Subject: Keyed swing-handle lock for our cabinet doors

Hello,

We build switchgear, control and network cabinets with tall sheet-steel doors. We need a keyed swing-handle lock that works the door's upper and lower locking rods. We fit 60,000 a year.

Technicians wear gloves. Once unlocked, the handle must come out to the hand, with 35 mm of room behind the middle of the grip. Closing must not need the key. Dust must not settle in the keyhole. Every lock comes with two keys, all alike.

Each rod must move at least 14 mm against 150 N, both at once, with no more than 50 N at the grip. People will pull with 150 N, outward on the locked handle, or sideways on the raised one with a rod jammed. Neither may bend anything. Cabinets travel locked, so 50 g shocks must not release the handle.

Doors are 1 to 3 mm thick. We punch round holes only, up to 16 mm, and the door must keep IP54. Outside we have a strip 40 mm wide and 250 mm long, including anything that opens except the swinging handle, and 35 mm of height when locked. Inside, the lock may be 40 mm wide and reach 30 mm behind the door's outer face. Our rods are flat bar standing on edge, bolted on the strip's centre line with two M6 bolts 25 mm apart; we cut them to length. Some doors add our own flat cam, 3 mm thick, with an 8 mm square hole and an M6 screw. The lock may weigh 750 g.

We replace locks from inside with a screwdriver while the equipment runs.

As a hardware maker you know your shop: dies with two side slides at most, and assembly by hand on small presses, without welding.

Regards,
Purchasing, cabinet division

## Design

**What the hand and the rods ask**

I take the hand's middle as 95 mm from the spindle. With the handle raised 30°, the lever to the spindle shrinks to 84 mm.

- Normal work: two rods at 150 N on a 10 mm pitch radius need 2 × 150 × 0.010 = 3 N m, or 3 / 0.084 = 36 N at the grip before friction.
- Raised handle forced sideways: 150 × 0.084 = 12.6 N m on the spindle.
- Locked handle pulled outward: a catch 74 mm from the hinge takes 150 × 95 / 74 = 193 N.

The lift follows from the glove. At 30° there are about 44 mm between grip and housing at the hand's middle; 20° would leave only 29 mm.

**Layout, from the keyhole down**

The lock stands upright: key cylinder and its sliding cover at the top, then the spindle, then the handle in a pocket of the housing. A gearbox behind the door drives the rods.

| Choice | Taken | Alternative | Why it loses |
|---|---|---|---|
| Rod drive | pinion between two rack bars | disc with two crank pins | 14 mm in a quarter turn needs a 9.9 mm crank, whose pins swing 2.9 mm sideways; straight rods then need links and more pivots |
| Bars | 12 mm flats on edge, 25.5 mm over both | the same flats lying against the door | 2 × (9.7 + 12) = 43 mm, over the 40 mm strip |
| Blocking the turn | parked handle lies in a pocket | bolt into the hub's rim | 150 N at 95 mm puts 1.0 kN on a bolt at 13.7 mm, but about 115 N on the pocket near the handle's tip |
| Release | light hook, pushed by a separate slide | hook and slide in one piece | about 21 g against a 5 N spring lets go at about 24 g; the hook alone weighs 3.5 g |

**Drawing both rods at once**

The pitch radius must exceed 14 / (π/2) = 8.9 mm for the travel, and stay below 50 × 0.084 / 300 = 14 mm for the hand. At 10 mm each bar moves 15.7 mm.

Three pinion teeth enter three slots in each bar, so the bars mesh only one way. Both bars are cranked 11.2 mm back to the centre line, where the rods screw on at two M6 threads 25 mm apart. The upper crank starts 65 mm above the spindle; drawn in, it clears a mounting screw's head by just under 0.5 mm as drawn. Play and the bend's tolerance can use that up, and thicker bars come closer still, so the crank must start higher on the new bars.

Two lugs of the housing in grooves of the hub end the turn. The closed stop lies 1° past the parked position, so the pocket alone centres the handle.

**Holding the handle, and letting it go**

The handle carries a 3 mm cross pin. A hook rises through a shroud in the pocket's floor and overlaps the pin by 2.8 mm. Turning the key pushes slide and hook back 4.2 mm, and a torsion spring throws the handle out until its heel meets the hub. On closing, the pin pushes the hook's ramp aside, so no key is needed.

At 193 N the hook's stem sees 193 × 4.9 / 11.4 + 193 / 11.4 = 100 MPa, and the pin, 14.6 mm between walls, 193 × 14.6 / 4 / 2.65 = 266 MPa. Both are hardened and tempered steel: the hook's C45 yields at about 490 MPa, the pin's 42CrMo4 at about 900 MPa.

**Seven pins in a shallow cylinder**

Seven 2.1 mm bores in a row need about 21 mm of depth; a ring of axial bores needs 11.5 mm, so I take a tubular key. Without it each driver crosses the shear line by 0.8 to 1.8 mm. One code serves all locks, with three key pin lengths.

**Round holes and IP54**

The door needs a 14 mm hole for the spindle and four of 5.5 mm for M5 screws. The housing's spigots bear on the door and set the squeeze of the foam gasket, from 1.5 to 1 mm. An O-ring seals the spindle. Water entering the housing from the front drains at its lower end, outside the door.

**Pieces and how they are made**

At 60,000 a year, dies pay for nearly every shape.

| Pieces | Material | Process | What it asks of the shape |
|---|---|---|---|
| Housing, cover | zinc | die cast, powder coated; housing bored and tapped | draft; two side slides for the housing, one for the cover |
| Handle, hub | zinc | die cast, machined, painted black | cored back; turning stock on the hub |
| Gear case | zinc | die cast, plated | cored walls, open to the lid |
| Cylinder shell, plug, pin block, key shanks | zinc | die cast, drilled or milled; all but the pin block plated | one main pull; a slide for the shank's bore |
| Base | ABS | injection moulded | one pull |
| Gasket | EPDM foam | die cut | holes smaller than the spigots |
| Rack bars | S355 | stamped, cranked, tapped, zinc plated | rounded corners, bend radii |
| Lid, transfer slide, key bows | DC01 | stamped, plated | webs no thinner than the sheet |
| Catch | C45 | blanked, hardened, zinc plated | flat outline |
| Pinion, release cam | sintered steel | pressed, hardened | straight walls, few levels |
| Hinge pin, catch pin | 42CrMo4 | cold headed, knurled, hardened | one thicker end |
| Key pins, drivers, plunger | brass | turned | chamfered ends |
| Springs, key ring | stainless wire | coiled | room short of solid |

Bought: screws, lock washers, the cylinder's cross pin, O-ring, and the wave washer, shim and circlip that hold the hub.

**Order of assembly**

1. Fill the pin block with springs and drivers; add plug, key pins and shell; press in the cross pin and rivet on the cam.
2. Press the catch pin into the handle, then pin handle and torsion spring into the hub.
3. Put the hub in the housing; add wave washer, shim, circlip and O-ring.
4. Screw in the cylinder; lay in catch, spring and slide; screw on the base and fit the gasket.
5. Drop in the cover's spring and plunger, hold them down and slide the cover on.
6. Lay pinion and bars in the gear case and rivet on the lid.
7. Rivet the bows into the key shanks, try both keys and ring them.
8. At the door, screw on housing and gearbox, then add the rear screw.

**Check against the brief**

| Target | Verdict |
|---|---|
| 60,000 a year | processes suit it; not costed |
| Handle comes out, 35 mm of room | met, about 44 mm |
| Closing without key | met |
| Dust off the keyhole | covered, but the cover is no seal; to be tested |
| Two keys, all alike | met |
| Rod travel 14 mm | met, about 15 mm after play |
| 50 N at the grip | 36 N before friction; to be tested |
| 150 N outward, locked | met by the sums above |
| 150 N sideways, one rod jammed | **missed** |
| 50 g shock | hook needs 1.7 N, spring gives about 5 N; to be tested |
| Door 1 to 3 mm, round holes to 16 mm | met; at least 6.5 mm of thread, largest hole 14 mm |
| IP54 | to be tested |
| Outside 250 × 40 × 35 mm | met, 219 with the cover open × 34 × 29.5 mm |
| Inside 40 wide, 30 mm deep | met, 28 and about 26 mm |
| Rods and cam | rods met; cam open: on a 3 mm door it clears the gearbox's rivet heads by only 0.3 mm, and a pull on the handle can draw the hub out that far against its wave washer, so the spindle's shoulder and end must move further back, for which there is depth |
| 750 g | 670 g as drawn, but 5 mm rack bars alone would add about 65 g, so the weight must be checked again with the new bars and their case; a solid handle would add about 120 g and break the limit |
| Swap from inside by screwdriver | met for the lock's own five screws; the rods come off first, and bolts with nuts would need a spanner, so the bars are tapped M6 and the fitting instructions must ask for cross-recessed screws; these lie sideways, about 7 mm off the door's inner face, and whether a screwdriver gets at them must still be checked |
| Two slides, no welding | met |

The miss is in the rack bar. Its crank yields fully at 12 × 3.04² / 4 × 355 = 9.8 N m, or 877 N at 11.2 mm offset. That is 8.8 N m on the spindle, 105 N at the grip. The slots are weaker still. They leave 5.6 mm of the bar's 12, which yields fully at 5.6 × 3.04² / 4 × 355 = 4.6 N m, and until the handle turns, the upper bar's outermost slot lies 2 mm inside the gear case, where nearly the whole moment still acts. So a bar bends at about 410 N, or 49 N at the grip.

A 5 mm bar would hold at the crank, but not at the slots: 5.6 × 5² / 4 × 355 = 12.4 N m, against 1,260 × 0.0122 = 15.4 N m. Two of them also measure 29.4 mm over both, more than the 28 mm gear case, so the case has to grow with thicker bars. Bars of 6 mm would add about 99 g and break the weight limit. The slots, 3.2 mm wide and 3.1 mm apart, suit 3 mm sheet; thicker sheet needs wider ones, and so a coarser pinion. Steel, thickness, slots, pinion and case therefore have to be worked out together. The gearbox is still drawn slim, and in it a bar bends when someone forces a jammed rod. Before release both bars must be made strong enough, across the slots as well as in the crank, to take the full 12.6 N m, or 1,260 N on one bar, without bending. Sums and a test must show that the gearbox stands the 1,260 N too, and handle, hinge and hub the 12.6 N m.

Other weak points: the hook is sprung, not deadlocked; the mounting screws come out loose, which needs care near running equipment; and only friction holds the handle at a given turn.

The loose screws are the gravest of these, as one dropped on live parts can cause an arc. So the fitting instructions packed with every lock must begin with this step: before the first screw is undone, the rods' included, cover all live parts that a falling screw or washer could reach with insulating sheet. That doesn't close the matter: the screws and washers must be made captive, or the buyer asked whether the sheet is enough. The lock can't be released without the new rack bars.

design.py (build123d, millimetres) builds the pieces and their assembly, and ends with product, the parts list, where each made piece names the folder of its shop programs. Its other words: bodies: what moves as one, the first standing still; joins: how the copies of a body hold; joints: a tree, each at 0 in the pose drawn; after: joints that move first; holds_by: the pair that keeps a setting, or hand, or load; flexible: thin and springy; stops: copies that meet at the end of a range; couples: gears, screws, belts and cables; followers: pushed along until they touch; springs: their two ends; order: each copy with the way it comes from, and how far; show: about six seconds of the product at work; stands: false if it is held, hung or bolted down; mounted: what a wall, door or bench holds; set: formed after fitting; comes_out: pulls right out; pushed: stays until it is moved on; part_of: the larger machine; in_place: wound, tied or threaded where it sits; yearly: how many are made in a year; spec: the ratings, loads, sizes and flows of such a product; turn: leaves its place by turning; aside: pushed off its place meanwhile; tools: tool points with their payload. Part 1 of 2:

FILE: design.py
"""Swing handle rod lock for cabinet doors, with a sliding key cover and a seven-pin tubular cylinder.

Sizes are given in the door's frame: origin on the spindle at the door's face, x toward the cover, z out of the door.
"""
from math import acos, cos, pi, prod, radians, sin, tan

from build123d import *


DRAFT, CORE_DRAFT, PRESS, EDGE = 1, 1.5, 0.02, 0.2
SHUT_OFF = 3  # lean of the faces along which a die's halves shut on each other
LOW = (Align.CENTER, Align.CENTER, Align.MIN)

# Base and housing
BASE_X, BASE_W, BASE_H, BASE_EDGE = (-136, 64), 34, 5, 1.5
BODY_X, BODY_W, DECK = (-132, 60), 28, 17
TOWER_X, TOWER_W, TOWER_TOP = (11, 55.5), 23.2, 26.5
GROOVE_Y, GROOVE_H = 10, 2.2
POCKET_X, POCKET_W, POCKET_LEAD = -129, 19.8, 0.5
BASE_FLOOR, WALL, POCKET_Z, CEILING, CORE_Y, DRAIN = 2.5, 1.8, 12.1, 10.5, 6.2, (6, 1.2)
BORE_D, BORE_Z, BORE_CHAMFER, SPINDLE_HOLE = 14, 9, 0.25, 13.5
CASE_SCREWS, DOOR_SCREWS = [(-34, 0), (-21, 0)], [(-115, 0), (51, 0)]  # M5, for doors of 1 to 3 mm
BOSS_D, SPIGOT_D, BOSS_DRILL, BOSS_TAP, SCREW_HOLE, WASHER_T = 9.5, 8, 13, 11.7, 5.5, 0.5
SCREWS = CASE_SCREWS + DOOR_SCREWS
BASE_SCREWS, WELL_D, WELL_Z, BASE_DRILL, BASE_TAP = [(-125, 0), (41.5, 0)], 6.4, (2.7, 3.9), 6.6, 5.7  # M3, sunk in the base
GASKET_T, GASKET_SEAT, GASKET_INSET, COLLAR_BORE = 1.5, 1, 2, 14.2  # the door squeezes the gasket into its seat
GASKET_HOLES = [(COLLAR_BORE + 1, (0, 0)), *[(SPIGOT_D - 0.4, place) for place in SCREWS], *[(WELL_D, place) for place in BASE_SCREWS]]

# Cover, drawn shut, and its plunger; springs are (outside, wire)
COVER_X, COVER_W, COVER_TRAVEL = (9.8, 60.5), 27.6, 22.5  # its horns end clear of the turned handle
CREASE_X, SLOPE, COVER_ARC = 44, 29, 29.6
COVER_WALL, COVER_ROOF, COVER_PLAY, LIP_END, TRACK_DEPTH, SEAT_DEPTH = 1.4, 2.5, 0.25, 34, 0.9, 1.6
PLUNGER_X, PLUNGER_D, PLUNGER_L, PLUNGER_NOSE, PLUNGER_HOLE, PLUNGER_SPRING = 41.5, 3, 6, (1.1, 0.8), 11.2, (2.8, 0.35)

# Hub and handle
HUB_D, TOP, EAR_GAP = 27.4, 29.5, 18.5
HINGE_Z, PIN_D, HINGE_PIN_L, LIFT, TURN = 25, 3, 26, 30, 90
HANDLE_W, HANDLE_TIP, HANDLE_NOSE, HANDLE_CREST = 18.3, (-128, 17.5), (-118.5, 24.5), -10
HANDLE_Z, HUB_FLOOR, HEAD_ROOM, HEAD_X = 12.5, 20, 11, (-30, -15)
KNURL_D, KNURL_L = PIN_D + 0.1, 3  # hinge pin and catch pin
JOURNAL_D, JOURNAL_END, HUB_STOCK = BORE_D - 0.08, 0.5, 0.3
STOP_R, STOP_ANGLE, STOP_H = (8.7, 12.2), (120, 150), 1.6  # two lugs of the housing in grooves of the hub end the turn
OVERTURN = 1  # the closed stop lies past the parked handle, so that the pocket alone centres it
SEAL_Z, SEAL_W, SEAL_D, O_RING = 2.5, 2, 11.8, (11.5, 1.5)  # the O-ring seals the spindle in the base's collar
CLIP_Z, CLIP_T, CLIP_W, CLIP_D, SHIM_T = 6.9, 1, 1.1, 13.4, 0.5  # groove for a DIN 471 circlip 14
SQUARE, SQUARE_END = 10, -18.3  # drives the pinion
END_SQUARE, SPINDLE_END, END_DRILL, END_TAP = 8, -21, 13, 11.3  # 8 mm square and M6 thread for an optional cam 3 thick
COIL_WIRE, COIL_R, COIL_PITCH, COIL_TURNS, COIL_LEG, COIL_SPREAD = 1, 2.15, 1.1, 7, 11, 12.5
COIL_ANGLE = 360 * COIL_TURNS + 180 - COIL_SPREAD
COIL_L = COIL_PITCH * COIL_ANGLE / 360

# Catch, its shroud, and the transfer slide that works it
CATCH_T, CATCH_Z, FOOT_X, FOOT_H, TANG, THROW = 1.9, 4.2, (-91, -65.5), 5.2, (4, 3), 4.2
CATCH_PIN, CATCH_PIN_L, BITE, STEM_W, HOOK_TOP, RAMP = (-74, 15.3), 18, 1.3, 6, 24, 29
CATCH_SPRING, CATCH_SPRING_L, SHROUD_W, SHROUD_TOP = (5, 0.5), 14, 6.4, DECK - 0.5
GUIDE_Z, GUIDE_W = BASE_FLOOR + 0.5, CATCH_T + 1.2
SLIDE_T, SLIDE_W, SLIDE_TAB, RAIL_Y, RAIL_W, SLIDE_PLAY = 1.52, 23.6, 3, 8.6, 1.2, 0.25
NOSE_X, STEM_X = CATCH_PIN[0] + BITE, CATCH_PIN[0] - PIN_D / 2 - 0.4
HOOK_SLOT = (STEM_X - STEM_W - THROW - 0.8, STEM_X + 0.8)
SEAT_X, SPRING_Z = FOOT_X[0] - CATCH_SPRING_L, CATCH_Z + FOOT_H / 2
RIBS = [*[x for x, _ in SCREWS[:3]], FOOT_X[1] + 3, BORE_D - 0.8]

# Cylinder: its heights count from the shear line
CYLINDER_X, SHELL_D = 29.5, 15.8
SHEAR, GAP, DISC_D, DISC_H, LIP_Z, SHELL_Z = 16, 0.05, 13.7, 3.5, 5.8, -7
BLOCK_D, BLOCK_H, FLANGE_D, PEG = 14.1, 9.5, 16, (2, 1.5)
TAIL_D, TAIL_HOLE, TAIL_SQUARE, TAIL_CORE, TAIL_HEAD = 6.1, 6.2, 4.1, 2.4, (5.2, 0.7)  # the tail is riveted over the cam
EAR_X, EAR_DRILL, EAR_TAP, DOWEL_D, DOWEL_L, DOWEL_Z = -11.2, 9, 7.5, 2, 5, -3.5
STACK_R, STACK_D, STACK_HOLE, STACK_DEPTH = 5, 2, 2.1, 8
CUTS, CODE, DRIVER_L, PIN_SPRING = {"A": 0.5, "B": 1, "C": 1.5}, "BACABCA", 4.2, (1.95, 0.2)
CAM_R, CAM_H, CAM_STOP_H, KEY_TURN = 4.5, 2.8, 2, 90
STACKS = [(STACK_R * cos(radians(a)), STACK_R * sin(radians(a))) for a in range(-135, 180, 45)]
SHELL_H, CAM_Z = TOWER_TOP - SHEAR, -BLOCK_H - 0.1 - CAM_H

# Key: its heights count from the tip
KEY_D, KEY_BORE, NOTCH_D, LUG_W = 9.5, 7.1, 2.381, 1.6  # the notches are cut by a 3/32 inch end mill
KEY_PLAY = 0.15  # between the cast, chromed faces of key and cylinder; twice that round the tube, which has a parting line
KEYWAY_D, POST_D = KEY_D + 2 * KEY_PLAY, KEY_BORE - KEY_PLAY
BOW_T, BOW_W, BOW_Z, EYE_Z = 1.52, 20, (13, 38.5), 34
OVAL, OVAL_Z, OVAL_H = (10.5, 6), 25.4, 0.3
TONGUE_W, SHANK_BORE, TONGUE_HEAD = 4, 10, (4.8, 0.6, 2.3)  # the bow's tongue is riveted over in the shank's bore
TONGUE_END = SHANK_BORE - prod(TONGUE_HEAD) / (TONGUE_W * BOW_T)
RING_R, RING_WIRE, RING_PITCH, RING_ANGLE = 8.7, 0.8, 0.85, 450

# Gearbox
CASE_X, CASE_W, CASE_DEPTH, CASE_WALL_H, CASE_NOTCH = (-42, 16), 28, 13.5, 6.6, 14
LID_T, LID_H, LID_BEND = 0.91, 7, 0.5
CASE_FLOOR, SEAT_Z, PINION_HUB, HEAD_SEAT, HEAD_HOLE = 1, 4.2, 15.8, 9.3, 11  # the screws' heads lie below the lid
RIVET_D, RIVET_HEAD, RIVETS = 2, (3.2, 0.6), [(x, y) for x in (-12.8, 12.8) for y in (-7.5, 7.5)]
MODULE, TEETH, ROOT_R, TIP_R, TOOTH_T, FACE_W = 2, 10, 9.4, 12.4, 3, 5.4
MESH = [TURN / 2 + k * 360 / TEETH for k in (-1, 0, 1)]  # three teeth and three slots a bar, so that they mesh only one way
PITCH_R, LID_Z = MODULE * TEETH / 2, -CASE_DEPTH - LID_T
STROKE, OVERSTROKE = PITCH_R * radians(TURN), PITCH_R * radians(OVERTURN)

# Rack bars, to which the door rods are bolted
BAR_T, BAR_W, BAR_BEND, BAR_CORNER, CRANK, ROD_HOLE, ROD_HOLES = 3.04, 12, 3, 2, 45, 6, (8, 33)  # the rod holes are tapped M6
UPPER_BAR, LOWER_BAR = (-26, 65, 122), (-14, 144, 204)  # inner end, crank, tip
SLOT, SLOT_CORNER, SLOTS = (3.2, 6.4), 0.5, [PITCH_R * radians(a) for a in MESH]
BAR_Y, BAR_Z = PITCH_R - 0.3 + BAR_T / 2, -(CASE_FLOOR + CASE_DEPTH) / 2


def level(z):
    return Plane.XY.offset(z)


def strip(xs, width, radius=0, y=0, mode=Mode.ADD):
    """A rectangle from xs[0] to xs[1] in the current sketch."""
    with Locations((sum(xs) / 2, y)):
        if radius:
            RectangleRounded(abs(xs[1] - xs[0]), width, radius, mode=mode)
        else:
            Rectangle(abs(xs[1] - xs[0]), width, mode=mode)


def cone(d, z0, z1, draft, at=((0, 0),), mode=Mode.ADD):
    """A round boss or cored hole, d across at z0, that narrows toward z1."""
    ends = (d / 2, d / 2 - abs(z1 - z0) * tan(radians(draft)))
    with Locations(*[(x, y, min(z0, z1)) for x, y in at]):
        Cone(*(ends if z1 > z0 else ends[::-1]), abs(z1 - z0), align=LOW, mode=mode)


def bore(d, z0, z1, at=((0, 0),)):
    with Locations(*[(x, y, min(z0, z1)) for x, y in at]):
        Cylinder(d / 2, abs(z1 - z0), align=LOW, mode=Mode.SUBTRACT)


def sector(radius, start, end):
    """A slice of a circle about the origin, as a face."""
    arc = Edge.make_circle(radius, start_angle=start, end_angle=end)
    return Face(Wire([arc, Edge.make_line(arc @ 1, (0, 0)), Edge.make_line((0, 0), arc @ 0)]))


def rounded(corners):
    """A face from corners (x, y, radius)."""
    face = Face(Wire.make_polygon([c[:2] for c in corners]))
    for x, y, radius in corners:
        if radius:
            face = face.fillet_2d(radius, [face.vertices().sort_by_distance((x, y, 0))[0]])
    return face if face.normal_at().Z > 0 else -face


def mirrored(corners):
    """Corners (x, y, radius) and their images across the x axis."""
    return corners + [(x, -y, radius) for x, y, radius in corners[::-1]]


def slope(z):
    """The slanted end of tower and cover, through the crease at height z."""
    return Plane((CREASE_X, 0, z), x_dir=(0, 1, 0), z_dir=(sin(radians(SLOPE)), 0, cos(radians(SLOPE))))


def gasket_corners(play=0):
    inset = GASKET_INSET - play
    return mirrored([(x, BASE_W / 2 - inset, 1.5) for x in (BASE_X[1] - inset, BASE_X[0] + inset)])


def make_gasket():
    """Closed-cell EPDM foam at its free thickness; its holes grip the housing's spigots."""
    with BuildPart() as gasket:
        with BuildSketch():
            add(rounded(gasket_corners()))
        extrude(amount=GASKET_T)
        for d, place in GASKET_HOLES:
            bore(d, 0, GASKET_T, [place])
    return gasket.part


def make_base():
    rails = CATCH_Z - SLIDE_PLAY
    with BuildPart() as base:
        for z, inset in ((0, 0), (BASE_EDGE, 0.05), (BASE_H, 1.9)):  # the bevelled rim
            with BuildSketch(level(z)):
                strip((BASE_X[0] + inset, BASE_X[1] - inset), BASE_W - 2 * inset, 0.8)
        loft(ruled=True)
        with BuildSketch(level(BASE_H)):
            strip((BODY_X[0] - 1.2, BODY_X[1] + 1.2), BODY_W + 0.7, 1.2)
        extrude(amount=BASE_FLOOR - BASE_H, taper=2, mode=Mode.SUBTRACT)
        with BuildSketch():  # seat of the gasket
            add(rounded(gasket_corners(0.4)))
        extrude(amount=GASKET_SEAT, taper=2, mode=Mode.SUBTRACT)
        with BuildSketch(level(BASE_FLOOR)):  # rails under the slide, the catch and its spring
            for y in (-RAIL_Y, RAIL_Y):
                strip((FOOT_X[1] - THROW, CYLINDER_X - CAM_R - 2), RAIL_W, y=y)
            strip((SEAT_X + 0.5, FOOT_X[1]), RAIL_W)
        extrude(amount=rails - BASE_FLOOR, taper=DRAFT)
        cone(COLLAR_BORE + 3.2, BASE_FLOOR, rails, DRAFT)  # collar for the O-ring, with a lead-in
        bore(COLLAR_BORE, 0, rails)
        cone(COLLAR_BORE + 0.6, rails, rails - 1, 35, mode=Mode.SUBTRACT)
        cone(WELL_D + 2, BASE_FLOOR, WELL_Z[1], DRAFT, BASE_SCREWS)  # wells for its two screws
        cone(WELL_D, GASKET_SEAT, WELL_Z[0], DRAFT, BASE_SCREWS, Mode.SUBTRACT)
        bore(3.6, *WELL_Z, BASE_SCREWS)
        with BuildSketch(level(GASKET_SEAT)):  # the spindle locates the base, so the spigots stand in slots
            with Locations(*SCREWS):
                SlotOverall(SPIGOT_D + 1.4, SPIGOT_D + 0.6)
        extrude(amount=BASE_FLOOR - GASKET_SEAT, mode=Mode.SUBTRACT)
    return base.part


def stop_arcs(turn, back, play):
    """The two stop lugs in the current sketch, swept through turn one way and back the other."""
    with PolarLocations(0, 2):
        add(sector(STOP_R[1] + play, STOP_ANGLE[0] - turn, STOP_ANGLE[1] + back))
    Circle(STOP_R[0] - play, mode=Mode.SUBTRACT)


def cover_groove(side):
    """The groove at one side of the tower's foot, run out past the housing."""
    with BuildPart() as groove:
        with BuildSketch(Plane.YZ.offset(TOWER_X[0] - 1)):
            Polygon((side * GROOVE_Y, DECK), (side * 50, DECK), (side * 50, DECK + GROOVE_H + 1), (side * GROOVE_Y, DECK + GROOVE_H), align=None)
        extrude(amount=TOWER_X[1] - TOWER_X[0] + 2, dir=(1, 0, 0))
    return groove.part


def hook_slot():
    """The slot in which the catch stands, up through the shroud."""
    with BuildPart() as slot:
        with BuildSketch(level(GUIDE_Z)):
            strip(HOOK_SLOT, GUIDE_W)
        extrude(amount=SHROUD_TOP - GUIDE_Z, taper=CORE_DRAFT)
    return slot.part


def pin_notch():
    """The notch across the shroud, which holds the catch pin lengthwise; the hook's slot opens into its side."""
    floor = CATCH_PIN[1] - PIN_D / 2 - 0.5
    with BuildPart() as notch:
        with BuildSketch(level(floor)):
            with Locations((CATCH_PIN[0], 0)):
                Rectangle(PIN_D + 0.8, SHROUD_W)
        extrude(amount=SHROUD_TOP - floor, taper=-SHUT_OFF)
    return notch.part


def drain_gap():
    """The drain under the housing's lower end wall."""
    with BuildPart() as gap:
        with BuildSketch(level(BASE_FLOOR)):
            strip((BODY_X[0] - 1, BODY_X[0] + WALL + 0.5), DRAIN[0])
        extrude(amount=DRAIN[1], taper=SHUT_OFF)
    return gap.part


def housing_casting():
    """The body, with the pocket that blocks the parked handle and the tower that holds the cylinder."""
    with BuildPart() as tower:
        with BuildSketch(level(DECK)):
            strip(TOWER_X, TOWER_W, 1.4)
        extrude(amount=TOWER_TOP - DECK, taper=DRAFT)
        fillet(tower.edges().group_by(Axis.Z)[-1], 1.1)
        split(bisect_by=slope(TOWER_TOP), keep=Keep.BOTTOM)
        cone(HUB_D + 3.4, TOWER_TOP, DECK, DRAFT, mode=Mode.SUBTRACT)
        add([cover_groove(-1), cover_groove(1)], mode=Mode.SUBTRACT)
        cone(6, TOWER_TOP, DECK - 1, 3, DOOR_SCREWS[1:], Mode.SUBTRACT)  # cored under the cover
    with BuildPart() as pocket:
        with BuildSketch(level(DECK)):
            strip((POCKET_X, 0), POCKET_W, 1.5)
        extrude(amount=POCKET_Z - DECK, taper=2.5)
        fillet(pocket.edges().group_by(Axis.Z)[0], 0.4)
        with BuildSketch(level(DECK)):  # the bevel of its rim leads the handle in
            strip((POCKET_X - POCKET_LEAD, 0), POCKET_W + 2 * POCKET_LEAD, 1.5 + POCKET_LEAD)
        extrude(amount=-2 * POCKET_LEAD, taper=40)
        cone(HUB_D - 0.4, POCKET_Z, DECK, 2, mode=Mode.SUBTRACT)
        cone(BOSS_D - 0.5, POCKET_Z, SHROUD_TOP, 2, SCREWS[:3], Mode.SUBTRACT)
        with BuildSketch(level(POCKET_Z)):  # the shroud keeps wires and water from the hook
            strip((HOOK_SLOT[0] - WALL, CATCH_PIN[0] + 5), SHROUD_W, 1.5)
        extrude(amount=SHROUD_TOP - POCKET_Z, taper=2, mode=Mode.SUBTRACT)
        add(pin_notch())
    with BuildPart() as room:  # the hollow back
        with BuildSketch(level(BASE_FLOOR)):
            strip((BODY_X[0] + WALL, BODY_X[1] - WALL), BODY_W - 2 * WALL, 1)
        extrude(amount=CEILING - BASE_FLOOR, taper=CORE_DRAFT)
        fillet(room.edges().group_by(Axis.Z)[-1], 0.6)
        for end, top in ((BODY_X[1] - 2.8, DECK - 2), (DOOR_SCREWS[1][0], TOWER_TOP - 2)):
            with BuildSketch(level(CEILING)):
                strip((CYLINDER_X + 10, end), 2 * GROOVE_Y - 3, 1)
            extrude(amount=top - CEILING, taper=CORE_DRAFT)
        split(bisect_by=slope(TOWER_TOP - 2), keep=Keep.BOTTOM)
        cone(22.6, CEILING, DECK - 2, 2.5)
        cone(4.8, CEILING, TOWER_TOP - 2, CORE_DRAFT, [(CYLINDER_X + EAR_X, y) for y in (-CORE_Y, CORE_Y)])
        # Bosses for the spindle, the screws and the plunger
        cone(BORE_D + 5.4, DECK, BORE_Z, 2, mode=Mode.SUBTRACT)
        cone(BOSS_D + 0.8, TOWER_TOP, BASE_FLOOR, DRAFT, SCREWS, Mode.SUBTRACT)
        cone(7, TOWER_TOP, WELL_Z[1], DRAFT, BASE_SCREWS, Mode.SUBTRACT)
        with BuildSketch(level(TOWER_TOP)):
            strip((CYLINDER_X + 8, BODY_X[1]), 3)
        extrude(amount=CEILING - TOWER_TOP, taper=CORE_DRAFT, mode=Mode.SUBTRACT)
        # Ribs over the slide, and the guide of the catch and its spring
        with BuildSketch(level(CEILING)):
            with Locations(*[(x, 0) for x in RIBS]):
                Rectangle(WALL, BODY_W)
        extrude(amount=CATCH_Z + SLIDE_T + SLIDE_PLAY - CEILING, taper=2, mode=Mode.SUBTRACT)
        with BuildSketch(level(CEILING)):
            strip((SEAT_X - 2, FOOT_X[0] + 2), CATCH_SPRING[0] + 4, 1)
            strip((FOOT_X[0], FOOT_X[1] - THROW - 0.6), SHROUD_W, 1)
        extrude(amount=GUIDE_Z - CEILING, taper=CORE_DRAFT, mode=Mode.SUBTRACT)
        for xs, width in (((SEAT_X - 0.2, FOOT_X[0]), CATCH_SPRING[0] + 0.6), ((SEAT_X + 1, FOOT_X[1]), GUIDE_W)):
            with BuildSketch(level(GUIDE_Z)):
                strip(xs, width)
            extrude(amount=CATCH_Z + FOOT_H + SLIDE_PLAY - GUIDE_Z, taper=CORE_DRAFT)
        add(drain_gap())
    with BuildPart() as housing:
        with BuildSketch(level(BASE_FLOOR)):
            strip(BODY_X, BODY_W, 1.4)
        extrude(amount=DECK - BASE_FLOOR, taper=DRAFT)
        fillet(housing.edges().group_by(Axis.Z)[-1], 0.6)
        add(tower.part)
        add([pocket.part, room.part], mode=Mode.SUBTRACT)
        cone(SPIGOT_D, BASE_FLOOR, 0, DRAFT, SCREWS)  # these pass through the base and bear on the door
        cone(SHELL_D + 1.1, CEILING, TOWER_TOP, CORE_DRAFT, [(CYLINDER_X, 0)], Mode.SUBTRACT)
        add(hook_slot(), mode=Mode.SUBTRACT)
        with BuildSketch(level(DECK)):
            stop_arcs(0, 0, 0)
        extrude(amount=STOP_H)
        # Cored leads of the machined holes
        cone(BORE_D - 0.6, BORE_Z, DECK, 2, mode=Mode.SUBTRACT)
        cone(3.8, 0, BOSS_DRILL - 1, CORE_DRAFT, SCREWS, Mode.SUBTRACT)
        cone(2.2, WELL_Z[1], WELL_Z[1] + 5, 2, BASE_SCREWS, Mode.SUBTRACT)
        cone(2.2, CEILING, CEILING + 6.5, 2, [(CYLINDER_X + EAR_X, 0)], Mode.SUBTRACT)
        cone(2.7, TOWER_TOP, TOWER_TOP - 8, 2, [(PLUNGER_X, 0)], Mode.SUBTRACT)
    return housing.part

def make_housing():
    ear = [(CYLINDER_X + EAR_X, 0)]
    with BuildPart() as housing:
        add(housing_casting())
        bore(BORE_D, BORE_Z, DECK)
        cone(BORE_D + 2 * BORE_CHAMFER, DECK, DECK - 1, 45, mode=Mode.SUBTRACT)
        bore(5, 0, BOSS_TAP, SCREWS)
        bore(4.2, 0, BOSS_DRILL, SCREWS)
        bore(3, WELL_Z[1], WELL_Z[1] + BASE_TAP, BASE_SCREWS)
        bore(2.5, WELL_Z[1], WELL_Z[1] + BASE_DRILL, BASE_SCREWS)
        bore(3, CEILING, CEILING + EAR_TAP, ear)
        bore(2.5, CEILING, CEILING + EAR_DRILL, ear)
        bore(PLUNGER_D + 0.1, TOWER_TOP, TOWER_TOP - PLUNGER_HOLE, [(PLUNGER_X, 0)])
    return housing.part


def cover_tunnel(side):
    """The room over one lip of the cover; it widens toward the open end."""
    lip = DECK + GROOVE_H - COVER_PLAY
    with BuildPart() as tunnel:
        with BuildSketch(Plane.YZ.offset(LIP_END + 0.5)):
            with Locations((side * (COVER_W / 2 - COVER_WALL - 0.4), lip)):
                Rectangle(7, TOP - COVER_ROOF - lip, align=(Align.MAX if side > 0 else Align.MIN, Align.MIN))
        extrude(amount=-50, taper=-0.5)
    return tunnel.part

def make_cover():
    foot, under = DECK + COVER_PLAY, TOP - COVER_ROOF
    seats, track = [(PLUNGER_X - COVER_TRAVEL, 0), (PLUNGER_X, 0)], PLUNGER_D + 2 * COVER_PLAY
    with BuildPart() as room:
        with BuildSketch(level(foot)):
            strip((LIP_END, COVER_X[1] - COVER_WALL), COVER_W - 2 * COVER_WALL - 0.4)
            strip((0, LIP_END), 2 * (GROOVE_Y + COVER_PLAY) + 0.1)
        extrude(amount=under - foot, taper=DRAFT)
        split(bisect_by=slope(under), keep=Keep.BOTTOM)
    with BuildPart() as cover:
        with BuildSketch(level(foot)):
            strip(COVER_X, COVER_W)
        extrude(amount=TOP - foot, taper=DRAFT)
        split(bisect_by=slope(TOP), keep=Keep.BOTTOM)
        fillet(cover.edges().filter_by(lambda e: abs(e.center().Y) > 10 and e.bounding_box().min.Z > foot + 1), 0.7)
        cone(COVER_ARC, TOP, foot, DRAFT, mode=Mode.SUBTRACT)
        with BuildSketch(slope(TOP)):  # groove down the slope
            Rectangle(1.2, 44)
        extrude(amount=-0.4, taper=40, mode=Mode.SUBTRACT)
        add([room.part, cover_tunnel(-1), cover_tunnel(1)], mode=Mode.SUBTRACT)
        with BuildSketch(level(under)):  # track and seats for the plunger, with room for the coat
            strip((seats[0][0], seats[1][0]), track)
        extrude(amount=TRACK_DEPTH, mode=Mode.SUBTRACT)
        with BuildSketch(level(under)):
            with Locations(*seats):
                SlotOverall(track, PLUNGER_D + 0.2, rotation=90)
        extrude(amount=SEAT_DEPTH, mode=Mode.SUBTRACT)
    return cover.part


def turned(profile):
    """A solid about z from points (r, z)."""
    with BuildPart() as pin:
        with BuildSketch(Plane.XZ):
            Polygon(*profile, align=None)
        revolve(axis=Axis.Z)
    return pin.part


def make_pin(d, length, nose=(EDGE, EDGE)):
    """A chamfered pin; nose is the chamfer at its top, (across, along)."""
    r = d / 2
    return turned([(0, 0), (r - EDGE, 0), (r, EDGE), (r, length - nose[1]), (r - nose[0], length), (0, length)])


def knurled_profile(length):
    """The first end of the pin has a straight knurl, which bites into its hole; drawn as a plain band."""
    band, r = KNURL_D / 2, PIN_D / 2
    return [(0, 0), (band - EDGE, 0), (band, EDGE), (band, KNURL_L), (r, KNURL_L + EDGE), (r, length - EDGE), (r - EDGE, length), (0, length)]


def make_hinge_pin():
    return turned(knurled_profile(HINGE_PIN_L))


def make_catch_pin():
    return turned(knurled_profile(CATCH_PIN_L))


def make_plunger():
    return make_pin(PLUNGER_D, PLUNGER_L, PLUNGER_NOSE)


def make_driver():
    return make_pin(STACK_D, DRIVER_L)


def make_key_pin(cut):
    return make_pin(STACK_D, DISC_H + CUTS[cut])


def make_washer(outer, inner, height):
    with BuildPart() as washer:
        Cylinder(outer / 2, height, align=LOW)
        bore(inner, 0, height)
    return washer.part


def make_spring(outer, wire, length):
    """A coil spring as a tube of its fitted length."""
    return make_washer(outer, outer - 2 * wire, length)


def hub_casting():
    """Two ears for the handle, the journal, and the square that turns the pinion."""
    with BuildPart() as hub:
        cone(HUB_D, DECK - HUB_STOCK, TOP, DRAFT)
        fillet(hub.edges().group_by(Axis.Z)[-1], 0.6)
        with BuildSketch(level(HUB_FLOOR)):
            Rectangle(2 * HUB_D, EAR_GAP)
        extrude(amount=TOP - HUB_FLOOR, taper=-CORE_DRAFT, mode=Mode.SUBTRACT)
        with BuildSketch(level(DECK - HUB_STOCK)):
            stop_arcs(TURN, OVERTURN, 0.3)
        extrude(amount=HUB_STOCK + STOP_H + 0.2, mode=Mode.SUBTRACT)
        cone(JOURNAL_D + 2 * HUB_STOCK + 0.4, DECK, JOURNAL_END, DRAFT)
        with BuildSketch(level(JOURNAL_END)):
            RectangleRounded(SQUARE + 0.1, SQUARE + 0.1, 1.9)
        extrude(amount=SQUARE_END - JOURNAL_END, taper=0.6)
        with BuildSketch(level(SQUARE_END)):
            RectangleRounded(END_SQUARE, END_SQUARE, 0.8)
        extrude(amount=SPINDLE_END - SQUARE_END, taper=DRAFT)
        cone(8, HUB_FLOOR, JOURNAL_END + 3, 2, mode=Mode.SUBTRACT)  # cored
        cone(5, JOURNAL_END + 3, -3, 2, mode=Mode.SUBTRACT)
        cone(4.5, SPINDLE_END, SPINDLE_END + END_DRILL, CORE_DRAFT, mode=Mode.SUBTRACT)
    return hub.part


def make_hub():
    with BuildPart() as hub:
        add(hub_casting())
        with BuildSketch(Plane.XZ):  # journal with its two grooves
            with Locations((JOURNAL_D / 2, JOURNAL_END)):
                Rectangle(HUB_D, DECK - JOURNAL_END, align=Align.MIN)
            with Locations((SEAL_D / 2, SEAL_Z - SEAL_W / 2)):
                Rectangle(2, SEAL_W, align=Align.MIN)
            with Locations((CLIP_D / 2, CLIP_Z)):
                Rectangle(2, CLIP_W, align=Align.MIN)
            Polygon((JOURNAL_D / 2 - 0.3, JOURNAL_END), (JOURNAL_D / 2, JOURNAL_END), (JOURNAL_D / 2, JOURNAL_END + 0.3), align=None)
        revolve(axis=Axis.Z, mode=Mode.SUBTRACT)
        bore(6, SPINDLE_END, SPINDLE_END + END_TAP)
        bore(5, SPINDLE_END, SPINDLE_END + END_DRILL)
        with Locations((0, 0, HINGE_Z)):
            Cylinder(PIN_D / 2, HUB_D, rotation=(90, 0, 0), mode=Mode.SUBTRACT)
    return hub.part


def handle_relief():
    """The room for the hub's floor under the handle; its slanted side is the stop of the lift."""
    drop, under = HINGE_Z - HUB_FLOOR, HUB_FLOOR + 0.4
    heel = lambda x: HINGE_Z - drop / cos(radians(LIFT)) + x * tan(radians(LIFT))
    knee = (under - heel(0)) / tan(radians(LIFT))
    with BuildPart() as relief:
        with BuildSketch(Plane.XZ):
            add(rounded([(-15, HANDLE_Z, 0), (15, HANDLE_Z, 0), (15, heel(15), 0), (knee, under, 4), (-15, under, 0)]))
        extrude(amount=HUB_D, both=True)
        cone(HUB_D + 1.6, HANDLE_Z, TOP, SHUT_OFF, mode=Mode.INTERSECT)
    return relief.part


def handle_casting():
    def side(inset):
        (x0, z0), (x1, z1) = HANDLE_TIP, HANDLE_NOSE
        Polygon((x0 - 1, HANDLE_Z), (HUB_D, HANDLE_Z), (HUB_D, TOP - inset), (HANDLE_CREST, TOP - inset), (x1 + inset / 3, z1 - inset),
                (x0 - 1 + inset / 3, z0 - (z1 - z0) / (x1 - x0) - inset), align=None)

    with BuildPart() as hollow:  # it narrows at the head, whose walls carry the hand's force
        with BuildSketch(level(HANDLE_Z)):
            half = HANDLE_W / 2 - WALL
            add(rounded(mirrored([(9.5, HEAD_ROOM / 2, 1.5), (HEAD_X[1], HEAD_ROOM / 2, 0), (HEAD_X[0], half, 0), (HANDLE_TIP[0] + 2, half, 1.5)])))
        extrude(amount=TOP - HANDLE_Z, taper=CORE_DRAFT)
        with BuildSketch(Plane.XZ):
            side(WALL)
        extrude(amount=HANDLE_W, both=True, mode=Mode.INTERSECT)
        fillet(hollow.edges().filter_by(lambda e: e.bounding_box().min.Z > HANDLE_Z + 1 and abs(e.center().Y) > 1), 0.6)
    with BuildPart() as handle:
        with BuildSketch(level(HANDLE_Z)):
            strip((HANDLE_TIP[0], 0), HANDLE_W)
            Circle(HUB_D / 2 + 0.1)
            strip((HANDLE_TIP[0], HUB_D), HANDLE_W, mode=Mode.INTERSECT)
        extrude(amount=TOP - HANDLE_Z, taper=DRAFT)
        with BuildSketch(Plane.XZ):
            side(0)
        extrude(amount=HANDLE_W, both=True, mode=Mode.INTERSECT)
        fillet(handle.edges().filter_by(lambda e: abs(e.center().Y) > 8 and e.bounding_box().min.Z > DECK), 0.7)
        with BuildLine(Plane.XZ) as middle:  # the groove along the grip
            Polyline((HANDLE_TIP[0] - 0.9, HANDLE_TIP[1] - 0.65), HANDLE_NOSE, (HANDLE_CREST, TOP), (HUB_D, TOP))
        with BuildSketch(middle.wire() ^ 0):
            Rectangle(0.8, 0.8, rotation=45)
        sweep(path=middle.wire(), transition=Transition.RIGHT, mode=Mode.SUBTRACT)
        add([hollow.part, handle_relief()], mode=Mode.SUBTRACT)
    return handle.part


def make_handle():
    with BuildPart() as handle:
        add(handle_casting())
        with BuildSketch(Plane.XZ):
            with Locations((0, HINGE_Z)):
                Circle(PIN_D / 2 + 0.05)
            with Locations(CATCH_PIN):
                Circle(PIN_D / 2)
        extrude(amount=HANDLE_W, both=True, mode=Mode.SUBTRACT)
    return handle.part


def make_handle_spring():
    """The torsion spring that throws the handle out, along z; its first leg points to -y."""
    with BuildPart() as spring:
        with BuildLine() as coil:
            Helix(COIL_PITCH, COIL_L, COIL_R)
        with BuildSketch(coil.wire() ^ 0):
            Circle(COIL_WIRE / 2)
        sweep(is_frenet=True)
        for place in (Pos(COIL_R, 0.1, 0), Rot(0, 0, -COIL_SPREAD) * Pos(-COIL_R, 0.1, COIL_L)):
            with Locations(place):
                Cylinder(COIL_WIRE / 2 - 0.02, COIL_LEG, rotation=(90, 0, 0), align=LOW)
    return spring.part


def catch_corners():
    """Outline (x, z, radius) of the catch: a foot with a tang for the spring, and a hook with a ramp."""
    (tail, toe), back, top, under = FOOT_X, STEM_X - STEM_W, CATCH_Z + FOOT_H, CATCH_PIN[1] + PIN_D / 2 + 0.2
    tang = [(x, SPRING_Z + y, r) for x, y, r in mirrored([(tail, TANG[1] / 2, 0.3), (tail - TANG[0], TANG[1] / 2, 0.8)])]
    peak = NOSE_X - (HOOK_TOP - under - 0.6) * tan(radians(RAMP))
    hook = [(STEM_X, under, 0.5), (NOSE_X, under, 0.3), (NOSE_X, under + 0.6, 0.8), (peak, HOOK_TOP, 0.8), (back, HOOK_TOP - 2.5, 1)]
    return [(tail, CATCH_Z, 0.3), (toe, CATCH_Z, 0.3), (toe, top, 1), (STEM_X, top, 0.3), *hook, (back, top, 0.3), (tail, top, 0.3), *tang]


def make_catch():
    """Light enough for its spring to hold it against a knock; the handle snaps in over it without the key."""
    with BuildPart() as catch:
        with BuildSketch(Plane.XZ):
            add(rounded(catch_corners()))
        extrude(amount=CATCH_T / 2, both=True)
    return catch.part


def slide_corners():
    """Outline and window (x, y, radius) of the transfer slide; its arm and tab reach round the cam's lobe."""
    half, face, tab, arm, tip = SLIDE_W / 2, CYLINDER_X - CAM_R, CYLINDER_X + CAM_R + 0.05, CAM_R + THROW + 0.4, CAM_R + 0.4
    yoke = [(face, -half, 2), (face, arm, 2), (tab, arm, 2), (tab, tip, 0.8), (tab + SLIDE_TAB, tip, 0.8), (tab + SLIDE_TAB, half, 2)]
    edge = BORE_D / 2 + SLIDE_PLAY
    return [(FOOT_X[1], half, 2), (FOOT_X[1], -half, 2), *yoke], mirrored([(CASE_SCREWS[0][0] - BOSS_D / 2 - 0.6, edge, 4), (edge + THROW + 0.4, edge, 4)])


def make_transfer_slide():
    """It pushes the catch open; the cam holds it both ways, so that it is locked when the key is out."""
    plate, window = slide_corners()
    with BuildPart() as slide:
        with BuildSketch(level(CATCH_Z)):
            add(rounded(plate))
            add(rounded(window), mode=Mode.SUBTRACT)
        extrude(amount=SLIDE_T)
    return slide.part


def shell_casting():
    """Its deep front lip guides the key, keeps the key pins in, and the key too once it is turned."""
    foot, slot = SHELL_D + 2 * (SHELL_H - SHELL_Z) * tan(radians(CORE_DRAFT)), KEY_D / 2 + 1.2
    with BuildPart() as shell:
        cone(foot, SHELL_Z, SHELL_H, CORE_DRAFT)
        chamfer(shell.edges().group_by(Axis.Z)[-1], 0.4)
        with BuildSketch(level(SHELL_Z)):  # ear
            strip((EAR_X - 3.1, 0), 6.2, 2)
        extrude(amount=CEILING - SHEAR - SHELL_Z, taper=2)
        cone(BLOCK_D + 0.15, SHELL_Z, DISC_H + 0.3, CORE_DRAFT, mode=Mode.SUBTRACT)
        cone(2 * STACK_R + STACK_D + 0.5, DISC_H, LIP_Z, 2, mode=Mode.SUBTRACT)
        cone(KEYWAY_D, SHELL_H, LIP_Z, -DRAFT, mode=Mode.SUBTRACT)
        with BuildSketch(level(SHELL_H)):  # slot for the key's lug
            strip((-slot, 0), LUG_W + 0.7)
        extrude(amount=LIP_Z - SHELL_H, taper=-DRAFT, mode=Mode.SUBTRACT)
        with BuildSketch(level(SHELL_H)):  # the notch opposite is blind, since a pin stands under it
            strip((0, slot), LUG_W + 0.4)
        extrude(amount=-2, taper=2, mode=Mode.SUBTRACT)
        with BuildSketch(level(SHELL_Z)):  # notch for the block's peg
            strip((0, foot), PEG[0] + 0.15)
        extrude(amount=PEG[1] + 0.2, mode=Mode.SUBTRACT)
        bore(3.4, SHELL_Z, CEILING - SHEAR, [(EAR_X, 0)])
    return shell.part


def dowel_hole(d):
    """The cross hole for the pin that holds the block; the plug's tail and the tower shut the pin in."""
    with Locations((0, 0, DOWEL_Z)):
        Cylinder(d / 2, SHELL_D, rotation=(0, -90, 0), align=LOW, mode=Mode.SUBTRACT)


def make_cylinder_shell():
    with BuildPart() as shell:
        add(shell_casting())
        dowel_hole(DOWEL_D + 0.05)
    return shell.part


def plug_casting():
    """The disc that carries the key pins, the post that guides the key, and the tail for the cam."""
    hollow = pi * TAIL_CORE**2 / 4
    end = CAM_Z - TAIL_HEAD[1] * (TAIL_HEAD[0] ** 2 - hollow) / (TAIL_SQUARE**2 - hollow)
    with BuildPart() as plug:
        cone(DISC_D, GAP, DISC_H, CORE_DRAFT)
        split(bisect_by=Plane((0.3 - DISC_D / 2, 0, GAP), z_dir=(-1, 0, tan(radians(CORE_DRAFT)))), keep=Keep.BOTTOM)  # flat for the gate
        cone(POST_D, DISC_H, SHELL_H - 0.2, CORE_DRAFT)
        chamfer(plug.edges().group_by(Axis.Z)[-1], 0.3)
        cone(4, SHELL_H - 0.2, SHELL_H - 0.7, 70, mode=Mode.SUBTRACT)  # dimple
        with BuildSketch(level(DISC_H)):  # keyway
            strip((-POST_D, 1.2 - POST_D / 2), LUG_W + KEY_PLAY)
        extrude(amount=SHELL_H - DISC_H, taper=-DRAFT, mode=Mode.SUBTRACT)
        cone(TAIL_D, GAP, CAM_Z + CAM_H, 0.6)
        with BuildSketch(level(CAM_Z + CAM_H)):
            RectangleRounded(TAIL_SQUARE, TAIL_SQUARE, 0.6)
        extrude(amount=end - CAM_Z - CAM_H, taper=0.6)
        cone(TAIL_CORE, end, DISC_H / 2, DRAFT, mode=Mode.SUBTRACT)
    return plug.part


def plug_blank():
    with BuildPart() as plug:
        add(plug_casting())
        bore(STACK_HOLE, 0, DISC_H, STACKS)
    return plug.part


def make_plug():
    with BuildPart() as plug:
        add(plug_blank())
        split(bisect_by=level(CAM_Z), keep=Keep.TOP)
        with BuildSketch(level(CAM_Z)):  # the tail, riveted over
            RectangleRounded(TAIL_HEAD[0], TAIL_HEAD[0], 1)
            Circle(TAIL_CORE / 2, mode=Mode.SUBTRACT)
        extrude(amount=-TAIL_HEAD[1])
    return plug.part


def block_casting():
    """Its flange seats on the shell and its peg lines up the cross holes; the wall behind it stops the cam's lobe both ways."""
    reach = CAM_R - 0.3
    with BuildPart() as block:
        cone(FLANGE_D, -BLOCK_H, SHELL_Z, CORE_DRAFT)
        cone(BLOCK_D, SHELL_Z, -GAP, CORE_DRAFT)
        with BuildSketch(level(SHELL_Z)):
            strip((0, FLANGE_D / 2 - 0.2), PEG[0])
        extrude(amount=PEG[1])
        with BuildSketch(level(-BLOCK_H)):
            Polygon((0, 0), (0, -CAM_R), (-reach, -CAM_R), (-reach, -FLANGE_D), (FLANGE_D, -FLANGE_D), (FLANGE_D, reach), (CAM_R, reach), (CAM_R, 0), align=None)
            Circle(BLOCK_D / 2, mode=Mode.INTERSECT)
            Circle(CAM_R + 0.3, mode=Mode.SUBTRACT)
        extrude(amount=-CAM_STOP_H)
        cone(TAIL_HOLE - 0.4, -BLOCK_H, -GAP, 2, mode=Mode.SUBTRACT)
    return block.part


def make_pin_block():
    with BuildPart() as block:
        add(block_casting())
        bore(TAIL_HOLE, -BLOCK_H, 0)
        bore(STACK_HOLE, -STACK_DEPTH, 0, STACKS)
        dowel_hole(DOWEL_D - PRESS)
    return block.part


def make_cam():
    """Its lobe runs in the yoke of the transfer slide."""
    with BuildPart() as cam:
        with BuildSketch():
            SlotCenterPoint((0, THROW / 2), (0, THROW), 2 * CAM_R)
            RectangleRounded(TAIL_SQUARE + 0.05, TAIL_SQUARE + 0.05, 0.5, mode=Mode.SUBTRACT)
        extrude(amount=CAM_H)
    return cam.part


def shank_casting():
    r, neck, inner = KEY_D / 2, BOW_Z[0], KEY_BORE / 2 - 1
    with BuildPart() as shank:
        with BuildSketch(Plane.XZ):
            add(rounded([(0, 0, 0), (r, 0, 0), (r, neck - 5, 0), (r - 0.5, neck - 4.5, 0), (r - 0.5, neck - 4, 0), (r, neck - 3.5, 0), (r, neck - 1.5, 0.5),
                         (3.5, neck, 0), (3.5, neck + 7.2, 2.8), (0, neck + 7.5, 0)]))
        revolve(axis=Axis.Z)
        cone(KEY_BORE, 0, SHANK_BORE, CORE_DRAFT, mode=Mode.SUBTRACT)
        with BuildSketch(Plane.YZ.offset(-KEY_BORE / 2)):  # the outer lug runs close under the shell's lip
            top = LIP_Z - DISC_H - KEY_PLAY
            add(rounded([(-LUG_W / 2, 0, 0), (LUG_W / 2, 0, 0), (LUG_W / 2, top, 0.4), (-LUG_W / 2, top, 0.4)]))
        extrude(amount=KEY_BORE / 2 - r - 1)
        with BuildSketch():  # the inner lug turns the plug
            strip((-KEY_BORE / 2 - 0.2, -inner), LUG_W)
        extrude(amount=SHANK_BORE)
        with Locations((0, 0, neck)):
            Box(BOW_T + 0.15, KEY_D, 10, align=LOW, mode=Mode.SUBTRACT)
        Box(BOW_T + 0.15, TONGUE_W + 0.2, neck, align=LOW, mode=Mode.SUBTRACT)  # socket for the bow's tongue
    return shank.part


def make_key_shank():
    with BuildPart() as shank:
        add(shank_casting())
        for place, cut in zip(STACKS, CODE):
            bore(NOTCH_D, 0, CUTS[cut], [place])
    return shank.part


def bow_corners():
    """Outline and eye of the key's bow, (across, along, radius)."""
    half, (z0, z1) = BOW_W / 2, BOW_Z
    both = lambda side: side + [(-y, z, r) for y, z, r in side[::-1]]
    return both([(TONGUE_W / 2, TONGUE_END, 0), (TONGUE_W / 2, z0, 0), (half - 3, z0, 1), (half, z0 + 4, 2), (half, z1, 1.5)]), both([(2.5, EYE_Z - 2.2, 1.5), (4.5, EYE_Z + 2.2, 1)])


def bow_blank():
    outline, eye = bow_corners()
    with BuildPart() as bow:
        with BuildSketch():
            add(rounded(outline))
            add(rounded(eye), mode=Mode.SUBTRACT)
        extrude(amount=BOW_T)
        for z, mode in ((BOW_T, Mode.ADD), (0, Mode.SUBTRACT)):  # embossed oval
            with BuildSketch(level(z)):
                with Locations((0, OVAL_Z)):
                    SlotOverall(OVAL[0] + 2 * OVAL_H, OVAL[1] + 2 * OVAL_H)
            extrude(amount=OVAL_H, taper=45, mode=mode)
    return bow.part


def make_key_bow():
    with BuildPart() as bow:
        add(bow_blank())
        split(bisect_by=Plane.XZ.offset(-SHANK_BORE), keep=Keep.BOTTOM)
        with Locations((0, SHANK_BORE - TONGUE_HEAD[1] / 2, BOW_T / 2)):
            Box(*TONGUE_HEAD)
    return bow.part


def make_key_ring():
    """A coil of wire whose ends overlap by a quarter turn."""
    with BuildPart() as ring:
        with BuildLine() as coil:
            Helix(RING_PITCH, RING_PITCH * RING_ANGLE / 360, RING_R)
        with BuildSketch(coil.wire() ^ 0):
            Circle(RING_WIRE / 2)
        sweep(is_frenet=True)
    return ring.part

def case_casting():
    """Drawn from the door inward, so that z is the depth."""
    between = 2 * BAR_Y - BAR_T - 0.3
    with BuildPart() as hollow:
        with BuildSketch(level(CASE_DEPTH)):
            strip((CASE_X[0] + WALL, -TIP_R - 2.2), between - 3.2, 1.5)
        extrude(amount=CASE_FLOOR - CASE_DEPTH, taper=CORE_DRAFT)
        fillet(hollow.edges().group_by(Axis.Z)[0], 0.5)
        cone(BOSS_D, CASE_FLOOR, HEAD_SEAT, CORE_DRAFT, CASE_SCREWS, Mode.SUBTRACT)
        with BuildSketch(level(CASE_FLOOR)):
            strip((CASE_X[0], -TIP_R), 3)
        extrude(amount=HEAD_SEAT - CASE_FLOOR, taper=CORE_DRAFT, mode=Mode.SUBTRACT)
    with BuildPart() as island:  # between the bars
        with BuildSketch(level(CASE_FLOOR)):
            strip(CASE_X, between)
        extrude(amount=CASE_DEPTH - CASE_FLOOR, taper=DRAFT)
        add(hollow.part, mode=Mode.SUBTRACT)
        cone(2 * TIP_R + 1.2, CASE_DEPTH, SEAT_Z, CORE_DRAFT, mode=Mode.SUBTRACT)
        cone(PINION_HUB + 0.4, SEAT_Z, CASE_FLOOR, 2, mode=Mode.SUBTRACT)
    with BuildPart() as case:
        with BuildSketch():
            strip(CASE_X, CASE_W)
        extrude(amount=CASE_WALL_H, taper=DRAFT)
        with BuildSketch(level(CASE_WALL_H)):
            strip((CASE_X[0] - 1, CASE_X[1] + 1), 2 * BAR_Y + BAR_T + 0.5)
        extrude(amount=CASE_FLOOR - CASE_WALL_H, taper=CORE_DRAFT, mode=Mode.SUBTRACT)
        with Locations((sum(CASE_X) / 2, 0, CASE_WALL_H)):
            Box(CASE_NOTCH, CASE_W, 1.6, mode=Mode.SUBTRACT)
        add(island.part)
        cone(RIVET_D, CASE_DEPTH, -LID_Z + RIVET_HEAD[1] * (RIVET_HEAD[0] / RIVET_D) ** 2, 0.5, RIVETS)  # studs for the lid
        bore(SPINDLE_HOLE, 0, CASE_FLOOR)
        cone(SCREW_HOLE + 0.5, 0, HEAD_SEAT, CORE_DRAFT, CASE_SCREWS, Mode.SUBTRACT)
    return case.part


def make_gear_case():
    with BuildPart() as case:
        add(case_casting())
        split(bisect_by=level(-LID_Z), keep=Keep.BOTTOM)
        with Locations(*[(x, y, -LID_Z) for x, y in RIVETS]):  # the studs, riveted over
            Cylinder(RIVET_HEAD[0] / 2, RIVET_HEAD[1], align=LOW)
    return case.part


def make_case_lid():
    with BuildPart() as lid:
        with BuildSketch(Plane.YZ.offset(CASE_X[0])):
            with Locations((0, LID_H)):
                RectangleRounded(CASE_W, 2 * LID_H, LID_BEND + LID_T)
                RectangleRounded(CASE_W - 2 * LID_T, 2 * (LID_H - LID_T), LID_BEND, mode=Mode.SUBTRACT)
            Rectangle(CASE_W, 2 * LID_H, mode=Mode.INTERSECT)
        extrude(amount=CASE_X[1] - CASE_X[0])
        bore(SPINDLE_HOLE, 0, LID_T)
        bore(HEAD_HOLE, 0, LID_T, CASE_SCREWS)
        bore(RIVET_D + 0.2, 0, LID_T, RIVETS)
    return lid.part


def make_pinion():
    """Involute teeth on the pitch circle, which bear on the square flanks of the bars' slots; the bars slide in and out past its two gaps."""
    length = CASE_DEPTH - CASE_FLOOR - 0.4

    def flank(r, side):
        roll = acos(PITCH_R / max(r, PITCH_R))
        angle = TOOTH_T / 2 / PITCH_R - tan(roll) + roll
        return side * r * sin(angle), r * cos(angle)

    radii = [PITCH_R + (TIP_R - PITCH_R) * (k / 4) ** 2 for k in range(5)]
    with BuildSketch() as tooth:
        with BuildLine():
            for side in (-1, 1):
                Spline(*[flank(r, side) for r in radii])
            Line(flank(TIP_R, -1), flank(TIP_R, 1))
            Polyline(flank(PITCH_R, -1), flank(ROOT_R - 1, -1), flank(ROOT_R - 1, 1), flank(PITCH_R, 1))
        make_face()
    with BuildPart() as pinion:
        with BuildSketch() as wheel:
            with Locations(Rot(0, 0, 90 - MESH[1])):
                Circle(ROOT_R)
            with Locations(*[Rot(0, 0, side - a) for side in (0, 180) for a in MESH]):
                add(tooth.sketch)
            fillet(wheel.vertices().filter_by(lambda v: v.center().length < ROOT_R + 0.1), 0.4)
        extrude(amount=FACE_W / 2, both=True)
        Cylinder(PINION_HUB / 2, length)
        with BuildSketch():
            RectangleRounded(SQUARE + 0.15, SQUARE + 0.15, 1.9)
        extrude(amount=length, both=True, mode=Mode.SUBTRACT)
    return pinion.part


def make_rack_bar(start, crank, tip):
    """A flat bar with slots for the pinion, cranked to the door's centre line, with two M6 threads for a door rod."""
    with BuildPart() as bar:
        with BuildSketch():
            with BuildLine():
                FilletPolyline((start, BAR_Y), (crank, BAR_Y), (crank + BAR_Y / tan(radians(CRANK)), 0), (tip, 0), radius=BAR_BEND + BAR_T / 2)
            trace(line_width=BAR_T)
        extrude(amount=BAR_W / 2, both=True)
        with BuildSketch(Plane.XZ):
            strip((start, tip), BAR_W, BAR_CORNER)
            with Locations(*[(x, 0) for x in SLOTS]):
                RectangleRounded(*SLOT, SLOT_CORNER, mode=Mode.SUBTRACT)
            with Locations(*[(tip - x, 0) for x in ROD_HOLES]):
                Circle(ROD_HOLE / 2, mode=Mode.SUBTRACT)
        extrude(amount=CASE_W, both=True, mode=Mode.INTERSECT)
    return bar.part


def make_screw(d, length):
    """ISO 7045 pan head screw."""
    head, height = {3: (5.6, 2.4), 5: (9.5, 3.7), 6: (12, 4.6)}[d]
    with BuildPart() as screw:
        Cylinder(head / 2, height, align=LOW)
        fillet(screw.edges().group_by(Axis.Z)[-1], 0.55 * height)
        with Locations((0, 0, -length)):
            Cylinder(d / 2, length, align=LOW)
        with BuildSketch(level(height)):
            Rectangle(d, d / 5)
            Rectangle(d / 5, d)
        extrude(amount=-height / 2, mode=Mode.SUBTRACT)
    return screw.part


def make_circlip():
    """DIN 471, for a shaft of 14."""
    with BuildPart() as clip:
        with BuildSketch():
            with Locations((-0.4, 0)):
                Circle(CLIP_D / 2 + 1.7)
            strip((6, 10.2), 7.4, 1.5)
            Circle(CLIP_D / 2, mode=Mode.SUBTRACT)
            strip((0, 11), 1, mode=Mode.SUBTRACT)
            with Locations((8.4, -2.1), (8.4, 2.1)):
                Circle(0.85, mode=Mode.SUBTRACT)
        extrude(amount=CLIP_T)
    return clip.part


def make_o_ring():
    with BuildPart() as ring:
        Torus(sum(O_RING) / 2, O_RING[1] / 2)
    return ring.part


DOOR = Pos(0, 0, BASE_W / 2) * Rot(90, 0, 0)
CYLINDER = DOOR * Pos(CYLINDER_X, 0, SHEAR)
KEY = CYLINDER * Pos(0, 0, DISC_H)
RING = Pos(26, -57.9, 11.6) * Rot(33, -36, -75)
SPARE = Pos(-15.4, -53.6, 5.9) * Rot(0, -3, -8) * Rot(-27, 90, 0)
BOW = Rot(90, 90, 0) * Pos(0, 0, -BOW_T / 2)
BEHIND = Rot(180, 0, 0)
WAVE_Z = CLIP_Z + CLIP_T + SHIM_T
PLUNGER_Z = TOP - COVER_ROOF + SEAT_DEPTH - PLUNGER_L
PLUNGER_SPRING_L = PLUNGER_Z - TOWER_TOP + PLUNGER_HOLE

if __name__ == "__main__":
    shank, bow, driver, key_pins = make_key_shank(), make_key_bow(), make_driver(), {cut: make_key_pin(cut) for cut in CUTS}
    pin_spring, washer = make_spring(*PIN_SPRING, STACK_DEPTH - DRIVER_L), make_washer(10, 5.3, WASHER_T)
    case_screw, door_screw, small_screw = make_screw(5, 20), make_screw(5, 10), make_screw(3, 6)
    coded = lambda cut: [CYLINDER * Pos(x, y) * key_pins[cut] for (x, y), c in zip(STACKS, CODE) if c == cut]
    assembly = Compound(children=[
        DOOR * make_housing(),  # Housing-1
        DOOR * make_base(),  # Base-1
        *[DOOR * Pos(x, y, WELL_Z[0]) * BEHIND * small_screw for x, y in BASE_SCREWS],  # Base screw
        DOOR * Pos(0, 0, GASKET_SEAT - GASKET_T) * make_gasket(),  # Gasket-1
        DOOR * Pos(COVER_TRAVEL, 0, 0) * make_cover(),  # Cover-1
        DOOR * Pos(PLUNGER_X, 0, PLUNGER_Z) * make_plunger(),  # Plunger-1
        DOOR * Pos(PLUNGER_X, 0, TOWER_TOP - PLUNGER_HOLE) * make_spring(*PLUNGER_SPRING, PLUNGER_SPRING_L),  # Plunger spring-1
        DOOR * make_hub(),  # Hub-1
        DOOR * Pos(0, 0, SEAL_Z) * make_o_ring(),  # O-ring-1
        DOOR * Pos(0, 0, WAVE_Z) * make_washer(19, 14.2, BORE_Z - WAVE_Z),  # Wave washer-1
        DOOR * Pos(0, 0, CLIP_Z + CLIP_T) * make_washer(20, 14, SHIM_T),  # Shim washer-1
        DOOR * Pos(0, 0, CLIP_Z) * make_circlip(),  # Circlip-1
        DOOR * make_handle(),  # Handle-1
        DOOR * Pos(0, HUB_D / 2 - 0.2, HINGE_Z) * Rot(90, 0, 0) * make_hinge_pin(),  # Hinge pin-1
        DOOR * Pos(CATCH_PIN[0], CATCH_PIN_L / 2, CATCH_PIN[1]) * Rot(90, 0, 0) * make_catch_pin(),  # Catch pin-1
        DOOR * Pos(0, -COIL_L / 2, HINGE_Z) * Rot(-90, 0, -90) * make_handle_spring(),  # Handle spring-1
        DOOR * make_catch(),  # Catch-1
        DOOR * Pos(FOOT_X[0], 0, SPRING_Z) * Rot(0, -90, 0) * make_spring(*CATCH_SPRING, CATCH_SPRING_L),  # Catch spring-1
        DOOR * make_transfer_slide(),  # Transfer slide-1
        CYLINDER * make_cylinder_shell(),  # Cylinder shell-1
        CYLINDER * make_plug(),  # Plug-1
        CYLINDER * make_pin_block(),  # Pin block-1
        CYLINDER * Pos(-TAIL_HOLE / 2 - DOWEL_L, 0, DOWEL_Z) * Rot(0, 90, 0) * make_pin(DOWEL_D, DOWEL_L),  # Block pin-1
        *coded("A"),  # Key pin A
        *coded("B"),  # Key pin B
        *coded("C"),  # Key pin C
        *[CYLINDER * Pos(x, y, -DRIVER_L) * driver for x, y in STACKS],  # Driver
